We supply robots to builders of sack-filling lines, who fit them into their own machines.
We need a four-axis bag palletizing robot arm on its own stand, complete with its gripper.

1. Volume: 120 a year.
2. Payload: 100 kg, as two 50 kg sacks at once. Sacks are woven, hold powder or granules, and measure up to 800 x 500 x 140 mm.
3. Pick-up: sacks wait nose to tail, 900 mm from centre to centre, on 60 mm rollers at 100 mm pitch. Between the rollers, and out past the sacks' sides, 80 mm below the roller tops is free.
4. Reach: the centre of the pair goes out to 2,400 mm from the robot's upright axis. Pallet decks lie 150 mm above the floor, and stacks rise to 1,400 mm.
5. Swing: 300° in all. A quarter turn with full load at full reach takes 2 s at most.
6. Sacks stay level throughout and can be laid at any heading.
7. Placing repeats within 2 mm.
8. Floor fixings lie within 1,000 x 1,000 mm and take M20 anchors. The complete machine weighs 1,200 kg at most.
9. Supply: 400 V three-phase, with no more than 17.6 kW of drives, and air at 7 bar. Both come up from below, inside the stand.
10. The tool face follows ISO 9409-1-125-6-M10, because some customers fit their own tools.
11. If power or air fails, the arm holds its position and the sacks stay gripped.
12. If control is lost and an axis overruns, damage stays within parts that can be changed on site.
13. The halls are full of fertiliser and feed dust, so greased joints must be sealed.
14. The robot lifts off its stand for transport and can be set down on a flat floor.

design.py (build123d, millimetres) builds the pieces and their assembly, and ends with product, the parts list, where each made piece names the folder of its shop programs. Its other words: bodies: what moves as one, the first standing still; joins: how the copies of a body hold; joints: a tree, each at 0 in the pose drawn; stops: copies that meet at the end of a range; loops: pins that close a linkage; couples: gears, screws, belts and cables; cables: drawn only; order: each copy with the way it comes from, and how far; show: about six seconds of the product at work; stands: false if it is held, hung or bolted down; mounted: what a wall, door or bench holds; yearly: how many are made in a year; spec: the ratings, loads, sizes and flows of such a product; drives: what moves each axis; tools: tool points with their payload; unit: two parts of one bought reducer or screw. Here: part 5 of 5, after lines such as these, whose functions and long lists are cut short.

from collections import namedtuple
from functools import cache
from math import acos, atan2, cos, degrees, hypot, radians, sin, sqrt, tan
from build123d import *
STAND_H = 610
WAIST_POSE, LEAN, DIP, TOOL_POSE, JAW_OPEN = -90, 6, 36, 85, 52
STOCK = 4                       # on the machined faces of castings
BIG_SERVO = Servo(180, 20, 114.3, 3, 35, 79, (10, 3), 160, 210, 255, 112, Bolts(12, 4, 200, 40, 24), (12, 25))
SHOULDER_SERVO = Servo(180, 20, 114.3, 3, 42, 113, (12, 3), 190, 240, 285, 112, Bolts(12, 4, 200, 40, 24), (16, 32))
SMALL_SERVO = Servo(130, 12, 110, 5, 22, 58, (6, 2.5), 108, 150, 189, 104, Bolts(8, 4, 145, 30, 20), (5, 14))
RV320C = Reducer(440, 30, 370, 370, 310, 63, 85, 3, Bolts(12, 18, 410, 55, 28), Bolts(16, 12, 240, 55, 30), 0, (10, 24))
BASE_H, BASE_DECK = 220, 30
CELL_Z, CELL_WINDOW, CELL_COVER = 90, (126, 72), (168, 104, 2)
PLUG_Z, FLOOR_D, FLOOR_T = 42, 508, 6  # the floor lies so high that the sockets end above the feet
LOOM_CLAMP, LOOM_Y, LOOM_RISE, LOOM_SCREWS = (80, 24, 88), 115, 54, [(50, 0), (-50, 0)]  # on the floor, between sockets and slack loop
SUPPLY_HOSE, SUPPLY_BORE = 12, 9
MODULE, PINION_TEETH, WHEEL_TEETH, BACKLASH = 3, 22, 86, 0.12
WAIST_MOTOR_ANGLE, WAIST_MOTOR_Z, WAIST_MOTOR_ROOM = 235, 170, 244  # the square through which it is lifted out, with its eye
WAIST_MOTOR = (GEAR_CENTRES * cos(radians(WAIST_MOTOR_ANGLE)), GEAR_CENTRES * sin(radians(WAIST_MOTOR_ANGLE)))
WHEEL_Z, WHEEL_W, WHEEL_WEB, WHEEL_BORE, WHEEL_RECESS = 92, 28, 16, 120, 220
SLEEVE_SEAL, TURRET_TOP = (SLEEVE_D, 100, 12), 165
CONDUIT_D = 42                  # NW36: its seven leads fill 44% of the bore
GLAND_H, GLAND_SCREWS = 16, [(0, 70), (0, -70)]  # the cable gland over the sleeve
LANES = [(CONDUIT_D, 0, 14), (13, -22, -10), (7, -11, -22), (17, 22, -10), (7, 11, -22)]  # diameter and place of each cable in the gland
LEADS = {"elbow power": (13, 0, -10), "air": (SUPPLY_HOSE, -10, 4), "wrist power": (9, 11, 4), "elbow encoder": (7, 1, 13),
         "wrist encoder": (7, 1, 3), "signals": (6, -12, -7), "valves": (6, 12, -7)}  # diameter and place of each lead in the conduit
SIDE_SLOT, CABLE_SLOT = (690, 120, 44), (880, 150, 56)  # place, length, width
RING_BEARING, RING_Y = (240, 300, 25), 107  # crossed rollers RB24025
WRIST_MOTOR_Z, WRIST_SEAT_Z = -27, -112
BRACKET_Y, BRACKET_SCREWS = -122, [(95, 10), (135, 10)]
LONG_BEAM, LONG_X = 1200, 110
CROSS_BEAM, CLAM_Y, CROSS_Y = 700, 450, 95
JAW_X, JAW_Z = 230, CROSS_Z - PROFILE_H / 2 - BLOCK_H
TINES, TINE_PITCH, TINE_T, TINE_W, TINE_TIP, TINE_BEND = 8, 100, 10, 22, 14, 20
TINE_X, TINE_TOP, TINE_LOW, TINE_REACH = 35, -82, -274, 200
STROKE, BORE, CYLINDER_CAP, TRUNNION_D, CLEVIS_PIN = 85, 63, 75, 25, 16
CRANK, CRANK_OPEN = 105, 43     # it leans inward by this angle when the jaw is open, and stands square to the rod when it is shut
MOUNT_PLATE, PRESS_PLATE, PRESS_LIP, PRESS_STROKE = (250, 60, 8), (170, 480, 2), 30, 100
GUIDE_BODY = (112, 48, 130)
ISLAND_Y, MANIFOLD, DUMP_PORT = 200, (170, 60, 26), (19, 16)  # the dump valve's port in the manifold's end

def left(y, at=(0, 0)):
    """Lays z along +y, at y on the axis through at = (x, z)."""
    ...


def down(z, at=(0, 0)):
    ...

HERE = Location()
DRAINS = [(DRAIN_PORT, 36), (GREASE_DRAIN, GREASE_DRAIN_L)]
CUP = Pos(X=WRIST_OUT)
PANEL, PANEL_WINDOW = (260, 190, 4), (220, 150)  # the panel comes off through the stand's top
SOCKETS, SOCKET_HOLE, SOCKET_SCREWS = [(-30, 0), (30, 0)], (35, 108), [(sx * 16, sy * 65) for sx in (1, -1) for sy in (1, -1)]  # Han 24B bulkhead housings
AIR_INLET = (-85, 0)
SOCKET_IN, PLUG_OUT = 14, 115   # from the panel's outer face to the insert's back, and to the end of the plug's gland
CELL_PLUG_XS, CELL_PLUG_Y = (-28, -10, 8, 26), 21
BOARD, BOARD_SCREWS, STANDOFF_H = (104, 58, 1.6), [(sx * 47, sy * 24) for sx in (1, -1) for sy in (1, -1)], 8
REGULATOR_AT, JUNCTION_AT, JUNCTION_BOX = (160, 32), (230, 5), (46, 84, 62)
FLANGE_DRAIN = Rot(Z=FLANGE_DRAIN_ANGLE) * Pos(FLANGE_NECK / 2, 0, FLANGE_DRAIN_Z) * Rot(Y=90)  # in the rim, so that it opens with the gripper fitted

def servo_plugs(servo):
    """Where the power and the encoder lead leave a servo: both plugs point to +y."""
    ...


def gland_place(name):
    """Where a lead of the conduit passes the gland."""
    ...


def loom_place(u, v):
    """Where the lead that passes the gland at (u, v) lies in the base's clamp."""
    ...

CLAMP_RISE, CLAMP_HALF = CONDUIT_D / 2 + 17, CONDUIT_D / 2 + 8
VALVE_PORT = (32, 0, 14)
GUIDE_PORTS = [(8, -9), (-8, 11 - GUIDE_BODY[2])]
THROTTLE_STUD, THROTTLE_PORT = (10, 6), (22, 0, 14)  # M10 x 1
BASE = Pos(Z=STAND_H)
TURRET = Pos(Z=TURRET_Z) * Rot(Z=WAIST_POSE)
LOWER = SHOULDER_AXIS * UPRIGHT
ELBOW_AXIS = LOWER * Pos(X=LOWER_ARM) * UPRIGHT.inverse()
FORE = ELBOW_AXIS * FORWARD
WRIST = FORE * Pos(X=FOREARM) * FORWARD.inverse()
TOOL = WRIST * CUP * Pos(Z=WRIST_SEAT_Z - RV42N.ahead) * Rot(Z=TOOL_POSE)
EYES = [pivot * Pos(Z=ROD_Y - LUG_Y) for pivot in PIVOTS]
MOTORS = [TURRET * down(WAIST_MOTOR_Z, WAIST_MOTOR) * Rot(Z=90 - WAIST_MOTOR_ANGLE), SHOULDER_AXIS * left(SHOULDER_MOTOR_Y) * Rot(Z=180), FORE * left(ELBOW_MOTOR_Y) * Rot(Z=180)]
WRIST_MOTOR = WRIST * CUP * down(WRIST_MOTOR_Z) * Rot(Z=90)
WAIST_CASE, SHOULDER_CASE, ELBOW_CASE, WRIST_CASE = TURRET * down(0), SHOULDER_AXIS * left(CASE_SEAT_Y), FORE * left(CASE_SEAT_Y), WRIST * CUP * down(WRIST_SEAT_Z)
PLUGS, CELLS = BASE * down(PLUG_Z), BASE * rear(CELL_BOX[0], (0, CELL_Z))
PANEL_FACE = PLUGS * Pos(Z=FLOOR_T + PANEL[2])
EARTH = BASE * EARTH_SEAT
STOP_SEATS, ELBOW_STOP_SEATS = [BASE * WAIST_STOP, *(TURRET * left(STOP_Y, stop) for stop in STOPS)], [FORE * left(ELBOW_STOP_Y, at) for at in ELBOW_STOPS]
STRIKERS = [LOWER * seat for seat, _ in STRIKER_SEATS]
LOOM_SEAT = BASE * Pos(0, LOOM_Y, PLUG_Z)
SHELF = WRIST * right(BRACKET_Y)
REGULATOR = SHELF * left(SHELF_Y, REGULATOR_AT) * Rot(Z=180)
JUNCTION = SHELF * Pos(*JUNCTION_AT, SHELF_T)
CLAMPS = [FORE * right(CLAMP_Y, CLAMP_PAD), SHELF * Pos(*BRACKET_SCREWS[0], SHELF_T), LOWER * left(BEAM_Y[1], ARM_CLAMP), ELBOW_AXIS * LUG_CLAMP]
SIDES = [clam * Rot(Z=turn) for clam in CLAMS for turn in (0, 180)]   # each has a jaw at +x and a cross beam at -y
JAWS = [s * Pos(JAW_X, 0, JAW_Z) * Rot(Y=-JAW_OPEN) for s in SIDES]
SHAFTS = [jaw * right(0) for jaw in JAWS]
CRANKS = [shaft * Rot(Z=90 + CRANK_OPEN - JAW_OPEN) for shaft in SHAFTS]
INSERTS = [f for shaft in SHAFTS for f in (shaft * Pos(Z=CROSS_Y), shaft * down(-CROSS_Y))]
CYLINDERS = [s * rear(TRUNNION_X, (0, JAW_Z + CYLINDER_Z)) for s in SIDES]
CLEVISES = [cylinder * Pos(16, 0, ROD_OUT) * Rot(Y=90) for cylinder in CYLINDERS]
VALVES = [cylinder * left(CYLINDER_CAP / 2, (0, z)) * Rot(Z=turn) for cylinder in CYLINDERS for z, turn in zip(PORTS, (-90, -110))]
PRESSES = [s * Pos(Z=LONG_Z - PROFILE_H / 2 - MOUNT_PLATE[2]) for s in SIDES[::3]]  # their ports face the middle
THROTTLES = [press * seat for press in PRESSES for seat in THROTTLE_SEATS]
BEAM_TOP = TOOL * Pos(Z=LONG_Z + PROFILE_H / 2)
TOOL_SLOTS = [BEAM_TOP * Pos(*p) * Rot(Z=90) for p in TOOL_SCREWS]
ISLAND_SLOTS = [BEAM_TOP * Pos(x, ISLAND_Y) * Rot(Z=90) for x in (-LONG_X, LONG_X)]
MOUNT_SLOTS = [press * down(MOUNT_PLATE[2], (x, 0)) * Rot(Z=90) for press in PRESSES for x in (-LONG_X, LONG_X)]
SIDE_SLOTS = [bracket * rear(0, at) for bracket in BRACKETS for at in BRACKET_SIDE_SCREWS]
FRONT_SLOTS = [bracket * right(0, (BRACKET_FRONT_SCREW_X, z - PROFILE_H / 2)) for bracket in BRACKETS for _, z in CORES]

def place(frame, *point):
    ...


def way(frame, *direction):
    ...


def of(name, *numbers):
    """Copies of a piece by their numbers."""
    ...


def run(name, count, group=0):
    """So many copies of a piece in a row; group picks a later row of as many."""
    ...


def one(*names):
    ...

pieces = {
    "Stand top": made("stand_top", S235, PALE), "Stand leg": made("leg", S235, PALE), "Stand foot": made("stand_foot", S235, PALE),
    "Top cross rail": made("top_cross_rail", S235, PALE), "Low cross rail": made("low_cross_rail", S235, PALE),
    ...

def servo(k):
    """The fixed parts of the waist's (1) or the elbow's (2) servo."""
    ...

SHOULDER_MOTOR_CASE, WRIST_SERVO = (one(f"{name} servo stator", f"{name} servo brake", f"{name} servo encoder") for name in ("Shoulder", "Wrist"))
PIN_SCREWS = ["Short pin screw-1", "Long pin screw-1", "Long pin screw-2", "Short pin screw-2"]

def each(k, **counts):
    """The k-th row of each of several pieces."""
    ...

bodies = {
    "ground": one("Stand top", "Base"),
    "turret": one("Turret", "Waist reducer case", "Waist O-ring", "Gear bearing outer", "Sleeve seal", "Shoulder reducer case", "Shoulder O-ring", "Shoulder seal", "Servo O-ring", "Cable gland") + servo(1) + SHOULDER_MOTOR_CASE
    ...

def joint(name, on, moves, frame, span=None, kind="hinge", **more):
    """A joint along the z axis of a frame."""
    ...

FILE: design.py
# The stop pins of waist and shoulder lie 1 to 2 degrees beyond their ranges. The forearm's outer pin meets the lower arm's striker when the arms
# fold to 23 degrees, at every lean. Its inner pin meets the triangle, so it limits the forearm's slope: to 17 degrees above level, before the
# forearm meets the gripper, and to 113.5 below, before the front rod meets the lower arm's head. The weight works against stretching past 155.
# The controller keeps the forearm between 15 above and 110 below, and to 70 degrees/s within 15 of those ends, which a fixed range can't say
joints = [
    joint("waist", "ground", "turret", TURRET, [-170 - WAIST_POSE, 170 - WAIST_POSE]),
    joint("shoulder", "turret", "lower arm", SHOULDER_CASE, [-40 - LEAN, 85 - LEAN], after={"elbow": -5, "flange": 180 - TOOL_POSE}),
    joint("elbow", "lower arm", "forearm", ELBOW_CASE, [-95, 35], after={"shoulder": 42, "flange": 180 - TOOL_POSE}),  # 155 to 25 degrees between the arms
    joint("flange", "wrist", "gripper", TOOL, [-TOOL_POSE, 360 - TOOL_POSE]),  # half a turn each way from where its hoses hang straight
    joint("wrist pivot", "forearm", "wrist", WRIST * left(0)),
    joint("triangle", "lower arm", "triangle", ELBOW_AXIS * left(RING_Y + RING_BEARING[2] / 2)),
    joint("rear rod", "turret", "rear rod", EYES[0]),
    joint("front rod", "triangle", "front rod", EYES[2]),
    joint("centre gear", "turret", "centre gear", TURRET * Pos(Z=WHEEL_Z)),
    joint("waist rotor", "turret", "waist rotor", TURRET * Pos(*WAIST_MOTOR, WAIST_MOTOR_Z)),
    joint("shoulder rotor", "turret", "shoulder rotor", MOTORS[1]),
    joint("elbow rotor", "forearm", "elbow rotor", MOTORS[2]),
    joint("wrist rotor", "wrist", "wrist rotor", WRIST * CUP * Pos(Z=WRIST_MOTOR_Z)),
    *[joint(f"jaw {k + 1}", f"cylinder {k + 1}", f"piston {k + 1}", CYLINDERS[k], [-STROKE, 0], "slide") for k in range(4)],
    *[joint(f"jaw shaft {k + 1}", "gripper", f"jaw {k + 1}", SHAFTS[k]) for k in range(4)],
    *[joint(f"trunnion {k + 1}", "gripper", f"cylinder {k + 1}", CYLINDERS[k] * Rot(Y=90)) for k in range(4)],
    *[joint(f"press {k + 1}", "gripper", f"press {k + 1}", PRESSES[k] * down(-GUIDE_BODY[2]), [0, PRESS_STROKE], "slide") for k in range(2)],
]
loops = [{"between": pair, "at": place(frame, 0, 0, 0), "axis": way(frame, 0, 0, 1)} for pair, frame in (
    (["rear rod", "triangle"], EYES[1]), (["front rod", "wrist"], EYES[3]), *[([f"piston {k + 1}", f"jaw {k + 1}"], CRANKS[k] * Pos(X=CRANK)) for k in range(4)])]

# Welds are MAG fillets on the stand and the cranks, TIG fillets on the tines.
joins = [
    *[[f"Stand leg-{k + 1}", other, "weld"] for k in range(4) for other in (
        "Stand top-1", f"Stand foot-{k + 1}", f"Top cross rail-{k // 2 + 1}", f"Low cross rail-{k // 2 + 1}", f"Top side rail-{k % 2 + 1}", f"Low side rail-{k % 2 + 1}")],
    *[[rail, "Stand top-1", "weld"] for rail in run("Top cross rail", 2) + run("Top side rail", 2)],
    *[[arm, hub, "weld"] for arm, hub in zip(run("Jaw crank", 4), run("Crank hub", 4))],
    *[[tine, bar, "weld"] for k in range(4) for tine in run("Tine", TINES, k) for bar in run("Tine bar", 2, k)],
    *[[f"Locking assembly-{k + 1}", other, "clamp"] for k in range(8) for other in (f"Jaw shaft-{k // 2 + 1}", f"Jaw lever-{k + 1}")],
    *[[a, b, "press"] for a, b in (
        *[(pin, "Stand top-1") for pin in one("Base dowel", "Diamond pin")], *[(post, "Battery cover-1") for post in run("Standoff", 4)], ("Tool dowel-1", "Tool plate-1"),
        ("Sleeve seal-1", "Turret-1"), ("Shoulder seal-1", "Turret-1"), ("Elbow seal-1", "Forearm-1"), ("Wrist seal-1", "Wrist housing-1"),
        ("Gear bearing inner-1", "Waist reducer input-1"), *[(pin, "Forearm-1") for pin in run("Elbow stop pin", 2)], *zip(run("Stop pin", 3), ("Base-1", "Turret-1", "Turret-1")),
        *zip(run("Output dowel", 3), one("Waist reducer carrier", "Shoulder reducer carrier", "Elbow reducer carrier")), ("Flange dowel-1", "Tool flange-1"), *zip(run("End cap", 4), of("Long beam", 1, 2, 2, 1)),
        *[(copy, seat) for k, seat in enumerate(("Rear rod-1", "Rear rod-1", "Front rod-1", "Front rod-1", "Forearm-1")) for copy in each(k, Bearing_cup=2, Pivot_seal=1)], ("Pivot seal-6", "Forearm-1"),
        *zip(run("Crank bush", 4), run("Jaw crank", 4)), *zip(run("Trunnion bush", 8), run("Trunnion block", 8)))],
]


def put(names, frame=HERE, direction=(0, 0, 1), travel=100):
    """A step of assembly: the copies come from a direction of the frame."""
    return {"put": [names] if isinstance(names, str) else names, "from": way(frame, *direction), "travel": travel}


def group(name, *steps):
    return {"group": name, "steps": [s for step in steps for s in (step if isinstance(step, list) else [step])]}


def first(*names):
    return {"put": list(names)}


UP, DOWN, LEFT, RIGHT, AHEAD, BACK = (0, 0, 1), (0, 0, -1), (0, 1, 0), (0, -1, 0), (1, 0, 0), (-1, 0, 0)


def pin_steps(k):
    return [put(f"Pivot pin-{k + 1}", TURRET, LEFT, 60), put(f"Pin washer-{k + 1}", TURRET, RIGHT, 15), put(PIN_SCREWS[k], TURRET, RIGHT, 80)]


def stop_steps(name, pin, sleeve, seat):
    return [group(name, first(pin), put(sleeve, seat, DOWN, 125)), put("@" + name, seat, UP, 85)]


def clamp_steps(k):
    return [put(f"Conduit clamp-{k + 1}", CLAMPS[k], UP, 70), put(f"Clamp screw-{k + 1}", CLAMPS[k], UP, 80)]


def rod_steps(name, pivots, *start):
    """A rod takes its inner bearings and seals, goes over both pins, and is closed from outside."""
    inner, outer = ([[f"Bearing {ring}-{2 * k + n}" for ring in ("cone", "cup")] for k in pivots] for n in (1, 2))
    both = lambda piece: of(piece, *(k + 1 for k in pivots))
    return [group(name, *start, [put(pair, TURRET, RIGHT, 40) for pair in inner], put(both("Pivot seal"), TURRET, RIGHT, 15)), put("@" + name, TURRET, LEFT, 90),
            *[put(pair, TURRET, LEFT, 40) for pair in outer], put(both("Locknut"), TURRET, LEFT, 20), put(both("Pivot cap"), TURRET, LEFT, 20),
            put([s for k in pivots for s in run("Cap screw", 4, k)], TURRET, LEFT, 25), put(both("Grease nipple"), TURRET, LEFT, 15)]


def jaw_steps(k):
    n, shaft, jaw, s = k + 1, SHAFTS[k], JAWS[k], SIDES[k]
    ends = list(enumerate((UP, DOWN), 2 * k + 1))
    blocks = [f"{piece}-{j}" for piece in ("Block washer", "Block screw") for j in (4 * k + 1, 4 * k + 2, 4 * (k ^ 1) + 3, 4 * (k ^ 1) + 4)]
    return [
        group(f"crank {n}", first(f"Crank hub-{n}"), put(f"Jaw crank-{n}", shaft, UP, 35), put(f"Crank bush-{n}", shaft, UP, 20)),
        group(f"comb {n}", first(*run("Tine bar", 2, k)), put(run("Tine", TINES, k), jaw, BACK, 30)),
        group(f"jaw {n}", first(f"Jaw shaft-{n}"), put(f"Crank key-{n}", CRANKS[k], AHEAD, 15), put(f"@crank {n}", shaft, UP, 245), put(f"Crank set screw-{n}", CRANKS[k], BACK, 20),
              [put([f"Pillow block-{j}", f"Pillow insert-{j}"], shaft, end, 140) for j, end in ends], [put(f"Insert set screw-{j}", INSERTS[j - 1], RIGHT, 8) for j, _ in ends],
              [put(f"{piece}-{j}", shaft, end, 30) for j, end in ends for piece in ("Locking assembly", "Jaw lever")],
              put(f"@comb {n}", jaw, BACK, 30), put(each(k, Upper_bar_screw=2, Lower_bar_screw=2), jaw, AHEAD, 40)),
        put(f"@jaw {n}", s, DOWN, 150), put(blocks[:4], s, DOWN, 10), put(blocks[4:], s, DOWN, 30),
        *[group(f"trunnion {j}", first(f"Trunnion block-{j}"), put(f"Trunnion bush-{j}", s, into, 25)) for j, into in enumerate((RIGHT, LEFT), 2 * k + 1)],
        group(f"cylinder {n}", first(f"Jaw cylinder-{n}", f"Jaw piston rod-{n}"), put(run("Flow valve", 2, k), s, UP, 15), [put(f"@trunnion {j}", s, out, 30) for j, out in enumerate((LEFT, RIGHT), 2 * k + 1)]),
        put(f"@cylinder {n}", s, AHEAD, 220), put(run("Trunnion screw", 4, k), s, AHEAD, 70), put(f"Clevis pin-{n}", CLEVISES[k], UP, 40), put(f"Clevis clip-{n}", CLEVISES[k], BACK, 25),
    ]


INPUT_PARTS = ("reducer input", "input washer", "input screw")
LONG_NUTS = len(TOOL_SLOTS + ISLAND_SLOTS + MOUNT_SLOTS + SIDE_SLOTS)
order = [
    first("Stand top-1"), put(run("Stand leg", 4), HERE, DOWN), put(run("Top cross rail", 2) + run("Top side rail", 2), HERE, DOWN, 600),
    put("Low cross rail-1", HERE, RIGHT), put("Low cross rail-2", HERE, LEFT), put("Low side rail-1", HERE, BACK), put("Low side rail-2", HERE, AHEAD),
    put(run("Stand foot", 4), HERE, DOWN, 30), put(one("Base dowel", "Diamond pin"), HERE, UP, 30),

    group("waist reducer", first(*one("Waist reducer case", "Waist reducer carrier", "Waist reducer input")), put("Output dowel-1", HERE, DOWN, 20), put("Centre gear-1", travel=60), put(run("Gear screw", 6), travel=40),
          put(one("Gear bearing inner", "Gear bearing outer"), travel=25), put("Waist O-ring-1", travel=160)),
    group("connectors", first("Connector plate-1"), put(run("Base socket", 2) + one("Air inlet"), PLUGS, UP, 25), put(run("Socket screw", 8), PLUGS, UP, 35)),
    group("sleeve", first("Cable sleeve-1"), put("Sleeve O-ring-1", travel=250)),
    group("base", first("Base-1"), stop_steps("waist stop", "Stop pin-1", "Buffer-1", STOP_SEATS[0]),
          [put(f"Drain plug-{k}", BASE * port, UP, 20) for k, (port, _) in enumerate(DRAINS, 1)], put(one("Inner gutter O-ring", "Outer gutter O-ring"), travel=50)),
    group("floor", first("Base floor-1"), put("Loom clamp-1", travel=20), put(run("Loom clamp screw", 2), travel=100)),

    group("waist", first("Turret-1"), put("Sleeve seal-1", HERE, DOWN, 220), put("@waist reducer", HERE, DOWN, 220), put(run("Waist case screw", 18), HERE, DOWN, 70), put("@sleeve", HERE, DOWN, 280),
          put("@base", HERE, DOWN, 80), put(run("Waist carrier screw", 12), HERE, DOWN, 220), put("Earth terminal-1", HERE, DOWN, 170), put("Earth screw-1", HERE, DOWN, 170),
          put("@floor", PLUGS, UP, 135), put(run("Floor screw", 4), PLUGS, UP, 60), put("@connectors", PLUGS, UP, 60), put(run("Plate screw", 6), PLUGS, UP, 50)),
    put("@waist", travel=60), put(run("Base washer", 8), travel=20), put(run("Base bolt", 8), travel=60), put(run("Base plug", 2), HERE, DOWN, 25),
    group("battery", first("Battery cover-1"), put(run("Standoff", 4), CELLS, UP, 12), put("Battery board-1", CELLS, DOWN, 10), put(run("Board screw", 4), CELLS, DOWN, 10)),
    put("@battery", CELLS, UP, 40), put(run("Battery cover screw", 4), CELLS, UP, 20),
    put("Cable gland-1", travel=30), put(run("Gland screw", 2), travel=30),
    group("waist motor", first(*servo(1), "Servo rotor-1"), [put(name, HERE, DOWN, 90) for name in one("Waist pinion", "Pinion washer", "Pinion screw")]),
    put(one("Servo O-ring", "Grease plug"), travel=20), put("@waist motor", travel=120), put(run("Servo screw", 4), travel=260), put(of("Grease nipple", 6, 7), TURRET, AHEAD, 40),

    group("shoulder reducer", first(*one("Shoulder reducer case", "Shoulder reducer carrier")), put("Output dowel-2", TURRET, LEFT, 20), put("Shoulder O-ring-1", TURRET, RIGHT, 80)),
    put("@shoulder reducer", TURRET, LEFT, 200), put(run("Shoulder case screw", 24), TURRET, LEFT, 80), put(["Shoulder seal-1", "Grease nipple-8", "Grease plug-2"], TURRET, RIGHT, 30),
    group("shoulder motor", first(*SHOULDER_MOTOR_CASE, "Shoulder servo rotor-1"), [put(f"Shoulder {name}-1", TURRET, LEFT, 120) for name in INPUT_PARTS]),
    put("@shoulder motor", TURRET, RIGHT, 180), put(run("Servo screw", 4, 1), TURRET, RIGHT, 290),
    *[step for k in (1, 2) for step in stop_steps(f"shoulder stop {k}", f"Stop pin-{k + 1}", f"Shoulder buffer-{k}", STOP_SEATS[k])],
    group("lower arm", first("Lower arm-1"), put(run("Arm plug", 4), TURRET, LEFT, 120), put(one("Hub O-ring", "Head O-ring"), TURRET, RIGHT, 25), put("Slot guard-1", TURRET, LEFT, 20), clamp_steps(2),
          [put(copies, seat, UP, 25) for k, seat in enumerate(STRIKERS) for copies in (f"Striker-{k + 1}", run("Striker screw", 2, k))]),
    put("@lower arm", TURRET, LEFT, 100), put(run("Arm washer", 18), TURRET, LEFT, 120), put(run("Hub screw", 18), TURRET, LEFT, 200),

    group("triangle", first("Triangle-1"), put(one("Triangle bearing inner", "Triangle bearing outer"), TURRET, LEFT, 50), put("Bearing retainer-1", TURRET, LEFT, 30),
          put(run("Retainer screw", 16), TURRET, LEFT, 30), pin_steps(1), pin_steps(2), clamp_steps(3)),
    put("@triangle", TURRET, RIGHT, 160), put("Inner retainer-1", TURRET, RIGHT, 60), put(run("Retainer screw", 16, 1), TURRET, RIGHT, 70),
    group("elbow reducer", first(*one("Elbow reducer case", "Elbow reducer carrier")), put("Output dowel-3", TURRET, LEFT, 20), put("Elbow O-ring-1", TURRET, RIGHT, 70)),
    group("elbow motor", first(*servo(2), "Servo rotor-2"), [put(f"Elbow {name}-1", TURRET, LEFT, 90) for name in INPUT_PARTS]),
    group("forearm", first("Forearm-1"), put("@elbow reducer", TURRET, LEFT), put(run("Elbow case screw", 16), TURRET, LEFT, 80), put(["Elbow seal-1", "Grease nipple-9", "Grease plug-3"], TURRET, RIGHT, 30),
          put("@elbow motor", TURRET, RIGHT, 140), put(run("Servo screw", 4, 2), TURRET, RIGHT, 260),
          put(["Bearing cone-9", "Bearing cup-9"], TURRET, LEFT, 40), put("Pivot seal-5", TURRET, LEFT, 15), put(["Bearing cone-10", "Bearing cup-10"], TURRET, RIGHT, 40), put("Pivot seal-6", TURRET, RIGHT, 15),
          clamp_steps(0), *[stop_steps(f"elbow stop {k}", f"Elbow stop pin-{k}", f"Elbow buffer-{k}", seat) for k, seat in enumerate(ELBOW_STOP_SEATS, 1)]),
    put("@forearm", TURRET, RIGHT), put(of("Arm washer", *range(19, 31)), TURRET, LEFT, 120), put(run("Head screw", 12), TURRET, LEFT, 200),
    put(one("Hub cover", "Head cover"), TURRET, LEFT, 20), put(run("Cover screw", 12), TURRET, LEFT, 25), put("Grommet-1", TURRET, LEFT, 15),

    group("wrist reducer", first(*one("Wrist reducer case", "Wrist reducer carrier")), put("Wrist O-ring-1", travel=40)),
    group("wrist motor", first(*WRIST_SERVO, "Wrist servo rotor-1"), [put(f"Wrist {name}-1", HERE, DOWN, 70) for name in INPUT_PARTS]),
    group("flange", first("Tool flange-1"), put(one("Flange O-ring", "Flange dowel"), travel=20), put("Flange plug-1", TOOL * FLANGE_DRAIN, UP, 15)),
    group("wrist", first("Wrist housing-1"), put("@wrist reducer", HERE, DOWN, 50), put(run("Wrist case screw", 16), HERE, DOWN, 40), put("Wrist seal-1", travel=200),
          put("Grease nipple-10", TURRET, LEFT, 40), put("Grease plug-4", TURRET, RIGHT, 40),
          put("@wrist motor", travel=420), put(run("Wrist servo screw", 4), travel=200), put("@flange", HERE, DOWN, 20), put(run("Flange screw", 9), HERE, DOWN, 60), pin_steps(3)),
    put("@wrist", TURRET, AHEAD, 160), put("Wrist shaft-1", TURRET, LEFT, 220), put(run("Cap screw", 4, 5), TURRET, LEFT, 25),
    *[put(name, TURRET, RIGHT, 70) for name in ("Wrist sleeve-1", "Locknut-5", "Pivot cap-5", run("Cap screw", 4, 4), "Grease nipple-5")],
    *pin_steps(0),
    *rod_steps("rear rod", (0, 1), first("Rear rod-1")),
    *rod_steps("front rod", (2, 3), first("Front rod-1")),
    group("wrist bracket", first("Wrist bracket-1"), put("Air regulator-1", travel=20), put(run("Regulator screw", 2), HERE, DOWN, 20), put("Junction box-1", SHELF, UP, 70), put(run("Junction screw", 2), SHELF, UP, 45)),
    put("@wrist bracket", SHELF, UP, 30), put("Wrist bracket screw-1", SHELF, UP, 30), *clamp_steps(1),

    *[group(f"cross beam {k + 1}", first(f"Cross beam-{k + 1}"), put(of("T-nut", *(LONG_NUTS + row + 4 * k + j for row in (1, 1 + len(FRONT_SLOTS)) for j in range(4))), TOOL, AHEAD, CROSS_BEAM)) for k in range(4)],
    *[group(f"press {k + 1}", first(*each(k, Press_cylinder=1, Press_slide=1)), put(run("Press throttle", 2, k), PRESSES[k], LEFT, 15),
            put(f"Press mount-{k + 1}", travel=20), put(run("Press cylinder screw", 4, k), travel=25)) for k in range(2)],
    group("gripper", first(*run("Long beam", 2)), put(run("T-nut", LONG_NUTS), TOOL, LEFT, LONG_BEAM + 20), put(of("End cap", 1, 2), TOOL, LEFT, 15), put(of("End cap", 3, 4), TOOL, RIGHT, 15),
          put("Tool plate-1", travel=20), put(run("Beam screw", 8), travel=30), put("Tool dowel-1", travel=30), put("Valve island-1", travel=20), put(of("Bracket screw", 33, 34), travel=20), put("Dump valve-1", TOOL, AHEAD, 15),
          put([f"@cross beam {k + 1}" for k in range(4)], HERE, DOWN, 30),
          [step for k in range(4) for step in ({"put": run("Beam bracket", 2, k), "path": [way(SIDES[k], 0, -70, 0), [0, 0, -150]]}, put(run("Bracket screw", 4, k), SIDES[k], BACK, 20), put(run("Bracket screw", 4, 4 + k), SIDES[k], RIGHT, 20))],
          put(["@press 1", "@press 2"], HERE, DOWN, 80), put(run("Mount screw", 4), HERE, DOWN, 25),
          [step for k in range(4) for step in jaw_steps(k)],
          put(run("Press plate", 2), HERE, DOWN, 30), put(run("Press plate screw", 8), HERE, DOWN, 20)),
    put("@gripper", HERE, DOWN, 40), put(run("Tool screw", 6), HERE, DOWN, 50),
]


def via(body, frame, *rows):
    """Stations of a cable on one body: (x, y, z) or (x, y, z, direction), in a frame."""
    return [(body, (frame * Pos(*row[:3])).position, Vector(way(frame, *row[3])) if row[3:] else None) for row in rows]


def aimed(*runs):
    """Where no direction is given, a cable follows the arc through its neighbouring stations."""
    stations = [station for some in runs for station in some]
    for k, (body, at, heading) in enumerate(stations):
        if heading is None:
            a, b = at - stations[k - 1][1], stations[k + 1][1] - at
            stations[k] = (body, at, a / a.dot(a) + b / b.dot(b))
    return stations


def cable(d, finish, *runs):
    return {"d": d, "finish": finish, "through": [[body, [round(v, 2) for v in at], [round(v, 4) for v in heading.normalized()]] for body, at, heading in aimed(*runs)]}


def from_base(x, y):
    """The inner face of a socket."""
    return via("ground", BASE, (x, y, PANEL_Z + SOCKET_IN, UP))


def up_the_waist(start, u, v):
    """From a socket through the clamp, in a slack loop round the base, which takes the waist's twist, and up the sleeve to the place (u, v) in the gland."""
    across_, high = loom_place(u, v)
    loop = [(x + u * out[0], y + u * out[1], z - v / 2, heading) for (x, y, z, heading), out in zip(SLACK, ((-0.5, 0.5), (1, 0), (0.5, -1)))]
    return (from_base(*start) + via("ground", LOOM_SEAT, *[(across_, y, high, LEFT) for y in (-LOOM_CLAMP[1] / 2, LOOM_CLAMP[1] / 2)]) + via("ground", BASE, *loop)
            + via("ground", TURRET, (u, v, -RV320C.ahead - BASE_DECK, UP)) + via("turret", TURRET, (u, v, TURRET_TOP - 60, UP)))


def in_conduit(name):
    """One of the conduit's leads, as far as the gland where the conduit begins."""
    return up_the_waist(LOOM[name], *gland_place(name))


def through_clamp(body, k):
    return via(body, CLAMPS[k], (-15, 0, CLAMP_RISE, AHEAD), (15, 0, CLAMP_RISE, AHEAD))


def from_gland(lane):
    return via("turret", TURRET, (*LANES[lane][1:], TURRET_TOP + STOCK + GLAND_H, UP))


def into_servo(body, motor, size, plug):
    return via(body, motor, (*servo_plugs(size)[plug], RIGHT))


def to_cabinet(x, top, lane, out):
    """From a plug under the base, over the stand's low rail and away along the floor."""
    return via("ground", HERE, (x, 0, top, DOWN), (x - 110, lane / 2, out, (-1, 0.8, 0)), (-290, lane, out, BACK), (-390, lane, out - 110, DOWN), (-520, lane + 30, 15, (-1, 0.4, 0)), (-760, lane + 140, 15, (-1, 0.4, 0)))


def to_jaw(k, lane, d, finish, *end):
    """From the valve island to the cylinder of jaw k; those of the front jaws pass over the tool plate."""
    sx, x = (1, -1)[k % 2], 76 - 13 * lane
    if k < 2:
        rows = [(sx * x, ISLAND_Y - 30, 13, RIGHT), (sx * (x + 14), 112, 28), (sx * (x + 46), 0, 31, RIGHT), (sx * (x + 90), -190, 20), (sx * (x + 140), -370 - 16 * lane, -30 + 12 * lane)]
    else:
        rows = [(sx * x, ISLAND_Y + 30, 13, LEFT), (sx * (x + 30), 330 + 10 * lane, 22), (sx * (x + 130), 400 + 18 * lane, 14 + 8 * lane)]
    return cable(d, finish, via("gripper", BEAM_TOP, *rows), *end)


def to_press(k, port):
    """From the valve island between the long beams, and down to a throttle of press k."""
    x, z = GUIDE_PORTS[port]
    start = [(x, ISLAND_Y - 30, 13, RIGHT), (x, 108, -16), (x, -300, -12, RIGHT)] if k == 0 else [(-x, ISLAND_Y + 30, 13, LEFT), (-x, 310, 4)]
    return cable(6, RED, via("gripper", BEAM_TOP, *start), via("gripper", PRESSES[k], *[(x, GUIDE_BODY[1] / 2 + THROTTLE_PORT[2], 14, DOWN)] * (z < -20)), via("gripper", THROTTLES[2 * k + port], (*THROTTLE_PORT, BACK)))


RUBBER, GREY, RED = "black rubber", "#8b8f8e plastic", "#f0502a plastic"
PANEL_Z = PLUG_Z - FLOOR_T - PANEL[2]
PLUG_END = STAND_H + PANEL_Z - PLUG_OUT
(SIGNAL_X, _), (POWER_X, _) = SOCKETS
SLACK = [(62, 178, 76, AHEAD), (150, 45, 70, RIGHT), (55, -110, 70, (-1, 0.2, 0))]  # the loop in the base
LOOM = {"elbow power": (POWER_X, -12), "air": AIR_INLET, "wrist power": (POWER_X, 20), "elbow encoder": (SIGNAL_X, 10),
        "wrist encoder": (SIGNAL_X, 22), "signals": (SIGNAL_X, 34), "valves": (POWER_X, 32)}  # where the conduit's leads begin

# The grey conduit: from the gland into the hub, inside the lower arm, out of its slot, over the elbow and along the forearm.
# It is clamped on every link, so that each loop takes the turn of one joint.
TO_ELBOW = aimed(
    from_gland(0), via("turret", TURRET, (0, 144, 315, LEFT), (-12, 320, 315, LEFT), (115, 448, 312, AHEAD)),
    via("lower arm", LOWER, (-22, 320, 0, (0.08, -1, -0.05)), (108, 198, 0, AHEAD), (240, 196, 0, AHEAD), (720, 170, 0, AHEAD), (CABLE_SLOT[0] - 12, 241, 0, (0.82, 0.57, 0))), through_clamp("lower arm", 2),
    via("triangle", ELBOW_AXIS, (130, 385, 70), (209, 281, 245)), through_clamp("triangle", 3),
    via("triangle", ELBOW_AXIS, (105, -35, 346, (-0.93, -0.2, 0.32)), (-8, -182, 336, (0.1, -0.94, -0.31))), via("forearm", FORE, (25, -261, 261, (0.79, 0.58, -0.2))))
TO_WRIST = aimed(
    TO_ELBOW, via("forearm", FORE, (150, -157, 103), (198, -158, 25), (294, -153, -52)), through_clamp("forearm", 0),
    via("forearm", FORE, (798, -196, -16, (0.39, -0.84, -0.38))), via("wrist", WRIST, (-98, -237, -16, (0.82, 0.55, -0.15))))
TO_BOX = TO_WRIST + via("wrist", CLAMPS[1], *[(x, 0, CLAMP_RISE, AHEAD) for x in (-15, JUNCTION_AT[0] - JUNCTION_BOX[0] / 2 - BRACKET_SCREWS[0][0])])

# The cabinet (not drawn) feeds two cables and the air; on two channels its stop buttons and gate switches cut the four drives, drop the brakes,
#   cut the valves' 24 V and vent the air line. Shut jaws stay shut on their end locks; the dump valve vents the gripper before anyone reaches in.
# Power socket: 400 V three-phase from drives 1 and 3 (16.5 A rated, 40 A peak; 4 x 4 mm2 on the floor, 4 x 2.5 in the arm) and drive 2 (26 A, 65 A peak;
#   4 x 10 and 4 x 6 mm2) on 70 A contacts, and from drive 4 (5.4 A, 14 A peak, 4 x 1 mm2) on 16 A contacts, each behind its breaker in the cabinet;
#   earth to the base's own screw and to each motor, whose bare flange earths the link that carries it;
#   24 V 1 A from one relay output for each brake, on a pair in its motor's cable, and 24 V 2 A to the valve island.
# Signal socket: 5 V 0.3 A and a serial pair for each encoder; the gripper's 8 valve outputs and 8 reed switch inputs, which join the 24 V lead in the terminal box.
# Battery board: 3.6 V to each encoder's battery pins in the signal socket.
# Air: 7 bar into 8 m of 12 x 9 hose, which loses 0.7 bar at the 14 l/s of a grip; the regulator gives the valve island 6 bar.
cables = [
    cable(30, RUBBER, to_cabinet(POWER_X, PLUG_END, 140, 378)),
    cable(16, RUBBER, to_cabinet(SIGNAL_X, PLUG_END, 168, 400)),
    cable(SUPPLY_HOSE, RUBBER, to_cabinet(AIR_INLET[0], STAND_H + PANEL_Z - SOCKET_IN, 188, 425)),
    cable(5, "#7fa32b plastic", from_base(POWER_X, 46), via("ground", BASE, (-20, 40, 85)), via("ground", EARTH, (9.5, 0, 16, DOWN))),
    cable(CONDUIT_D, GREY, TO_BOX),
    *[cable(LANES[lane][0], RUBBER, up_the_waist(start, *LANES[lane][1:]), from_gland(lane), via("turret", TURRET, *over), into_servo("turret", MOTORS[k], (BIG_SERVO, SHOULDER_SERVO)[k], plug)) for lane, k, plug, start, over in (
        (1, 0, 0, (POWER_X, -28), [(-45, 15, 262), (-105, 15, 300)]), (2, 0, 1, (SIGNAL_X, -2), [(-50, -25, 285), (-105, -30, 392)]),
        (3, 1, 0, (POWER_X, -44), [(30, -90, 280), (65, -190, 415), (115, -228, 410)]), (4, 1, 1, (SIGNAL_X, -14), [(26, -95, 265), (80, -280, 365), (155, -340, 385)]))],
    *[cable(LEADS[name][0], RUBBER, in_conduit(name), TO_ELBOW, via("forearm", FORE, *over), into_servo("forearm", MOTORS[2], BIG_SERVO, plug)) for name, plug, over in (
        ("elbow power", 0, [(70, -215, 195), (15, -196, 118), (-60, -194, 89, (-1, -0.04, -0.1))]), ("elbow encoder", 1, [(66, -240, 215), (25, -270, 120), (-58, -280, 88)]))],
    *[cable(LEADS[name][0], RUBBER, in_conduit(name), TO_WRIST, via("wrist", WRIST, *over), into_servo("wrist", WRIST_MOTOR, SMALL_SERVO, plug)) for name, plug, over in (
        ("wrist power", 0, [(15, -140, 62), (100, -100, 95)]), ("wrist encoder", 1, [(15, -150, 80), (110, -90, 145)]))],
    cable(LEADS["signals"][0], RUBBER, in_conduit("signals"), TO_BOX),
    cable(SUPPLY_HOSE, RUBBER, in_conduit("air"), TO_WRIST, via("wrist", WRIST, (18, -170, 66)), via("wrist", REGULATOR, (46, 0, 22, BACK))),
    *[cable(3, RUBBER, via("ground", CELLS * down(CELL_COVER[2] - STANDOFF_H), (x + 1.25, -CELL_PLUG_Y, BOARD[2] + 7, UP), (x / 2, -CELL_PLUG_Y, 120, UP)),
            via("ground", BASE, (-90, y, 90), (SIGNAL_X - 11, y, PANEL_Z + SOCKET_IN, DOWN))) for x, y in zip(CELL_PLUG_XS, (-26, -32, -38, -44))],
    cable(SUPPLY_HOSE, RED, via("wrist", REGULATOR, (-46, 0, 22, BACK)), via("wrist", WRIST, (300, -165, 45), (330, -170, -55), (265, -168, -118), (168, -165, -62, UP)), via("wrist", JUNCTION, (-JUNCTION_BOX[0] / 2, -26, CLAMP_RISE, AHEAD))),
    cable(SUPPLY_HOSE, RED, via("wrist", JUNCTION, (8, -72, CLAMP_RISE, RIGHT)), via("wrist", BEAM_TOP, (-160, 40, 62)),
          via("gripper", BEAM_TOP, (-172, 190, 90), (-180, 305, 135), (-195, 335, 70), (-160, 245, 24), (-85, ISLAND_Y + 20, 17, AHEAD))),
    cable(LEADS["valves"][0], RUBBER, in_conduit("valves"), TO_BOX, via("wrist", JUNCTION, (-2, -16, CLAMP_RISE, RIGHT), (-2, -72, CLAMP_RISE, RIGHT)), via("wrist", BEAM_TOP, (-150, 40, 76)),
          via("gripper", BEAM_TOP, (-145, 170, 78), (-165, 300, 105), (-220, 260, 50), (-160, 184, 21), (-85, ISLAND_Y - 20, 17, AHEAD))),
    *[to_jaw(k, 0, 10, RED, via(f"cylinder {k + 1}", VALVES[2 * k], (*VALVE_PORT, BACK))) for k in range(4)],
    *[to_jaw(k, 1, 10, RED, via(f"cylinder {k + 1}", VALVES[2 * k + 1], (150, 0, 20), (*VALVE_PORT, BACK))) for k in range(4)],
    *[to_jaw(k, 2, 4, RUBBER, via(f"cylinder {k + 1}", CYLINDERS[k], (24, 80, 10), (24, CYLINDER_CAP / 2 - 6, -70, (0, -1, -1)))) for k in range(4)],
    *[to_press(k, port) for k in range(2) for port in range(2)],
]

JAWS_SHUT, JAWS_OPEN = ({f"jaw {k + 1}": value for k in range(4)} for value in (-STROKE, 0))
PRESSED, RELEASED = ({f"press {k + 1}": value for k in range(2)} for value in (0.6 * PRESS_STROKE, 0))

product = {
    "name": "Four-axis bag palletizing robot with twin fork gripper",
    "yearly": 120,
    "pieces": pieces,
    "bodies": bodies,
    "joins": joins,
    "joints": joints,
    "loops": loops,
    "couples": [
        {"follows": "centre gear", "drive": "waist", "ratio": -35.61, "between": one("Waist reducer input", "Waist reducer carrier"), "unit": True},
        {"follows": "waist rotor", "drive": "centre gear", "ratio": -WHEEL_TEETH / PINION_TEETH, "between": one("Waist pinion", "Centre gear")},
        {"follows": "shoulder rotor", "drive": "shoulder", "ratio": 203.52, "between": one("Shoulder reducer input", "Shoulder reducer carrier"), "unit": True},
        {"follows": "elbow rotor", "drive": "elbow", "ratio": -185, "between": one("Elbow reducer input", "Elbow reducer carrier"), "unit": True},
        {"follows": "wrist rotor", "drive": "flange", "ratio": 81, "between": one("Wrist reducer input", "Wrist reducer carrier"), "unit": True},
    ],
    "stops": [{"joint": f"{name} {k + 1}", "at": at, "between": [f"{piece}-{k + 1}" for piece in pair]} for name, count, ends, pair in (
        ("jaw", 4, (-STROKE, 0), ("Jaw piston rod", "Jaw cylinder")), ("press", 2, (0, PRESS_STROKE), ("Press slide", "Press cylinder"))) for k in range(count) for at in ends],
    # Motor torque x ratio x 0.8, or what the reducer bears where that is less (elbow, flange, and the peaks). With the motors at their
    # rated 1500 rpm the reducers are rated 3460, 8650, 3770 and 385 N m. The brakes hold twice the weight's torque at full reach.
    # The speeds are top speeds, at 3000 rpm (the waist's at 2300), where a motor gives half its rated torque for good: the controller slows the shoulder and the
    # elbow toward 1500 rpm as the load reaches out, and keeps the tool's acceleration under 10 m/s2.
    # Cylinders at 6 bar. A shut jaw is held with 176 N m by the air and 224 by the end lock; a sack thrown at it with 10 m/s2 asks for 172.
    # The presses' throttles are set to 300 mm/s, about 100 l/min of free air: slide and plate, 2.85 kg, then reach the bumper with 0.13 J.
    "drives": [
        {"joint": "waist", "by": ["Servo stator-1", "Servo rotor-1"], "rated": 3100, "peak": 7800, "speed": 100, "brake": True},
        {"joint": "shoulder", "by": one("Shoulder servo stator", "Shoulder servo rotor"), "rated": 7800, "peak": 17500, "speed": 88, "brake": True},
        {"joint": "elbow", "by": ["Servo stator-2", "Servo rotor-2"], "rated": 3770, "peak": 7840, "speed": 97, "brake": True},
        {"joint": "flange", "by": one("Wrist servo stator", "Wrist servo rotor"), "rated": 385, "peak": 1029, "speed": 220, "brake": True},
        *[{"joint": f"jaw {k + 1}", "by": each(k, Jaw_cylinder=1, Jaw_piston_rod=1), "rated": 1680, "peak": 1680, "speed": 150} for k in range(4)],
        *[{"joint": f"press {k + 1}", "by": each(k, Press_cylinder=1, Press_slide=1), "rated": 360, "peak": 480, "speed": 300} for k in range(2)],
    ],
    "tools": [{"on": "Tool plate-1", "at": place(TOOL, 0, 0, JAW_Z + TINE_LOW + 80), "payload_kg": 100}],  # two sacks of 50 kg
    "cables": cables,
    "order": order,
    "show": [
        {"move": {"shoulder": 16, "elbow": 2}, "seconds": 0.9},
        {"move": {**JAWS_SHUT, **PRESSED}, "seconds": 0.6},
        {"move": {"shoulder": 0, "elbow": -25}, "seconds": 0.9},
        {"move": {"waist": 100, "flange": 90, "shoulder": 25, "elbow": -45}, "seconds": 1.5},
        {"move": {"shoulder": 45, "elbow": -40}, "seconds": 0.8},
        {"move": {**JAWS_OPEN, **RELEASED}, "seconds": 0.5},
        {"move": {"waist": 0, "flange": 0, "shoulder": 0, "elbow": 0}, "seconds": 1.5},
    ],
    "stands": False,
    "mounted": run("Stand foot", 4),
    "spec": {"grams": 1000000, "volts": 400, "watts": 17600, "mates": [["Tool flange-1", "PCD 125"]],
             "work": [{"drive": "jaw 1", "by": "fluid", "out": "jaw shaft 1", "travel": JAW_OPEN, "newtons": 60000, "rated": 1680}],  # half a sack and half the press
             "loads": [{"joint": "jaw shaft 1", "newton_metres": 172}],
             "flows": [{"of": "air", "bar": 7, "in": place(frame, *a), "out": place(frame, *b), "bore": SUPPLY_BORE} for frame, a, b in (
                 (PANEL_FACE * Pos(*AIR_INLET), (0, 0, 16), (0, 0, -14)), (REGULATOR, (42, 0, 22), (-42, 0, 22)))]},
}
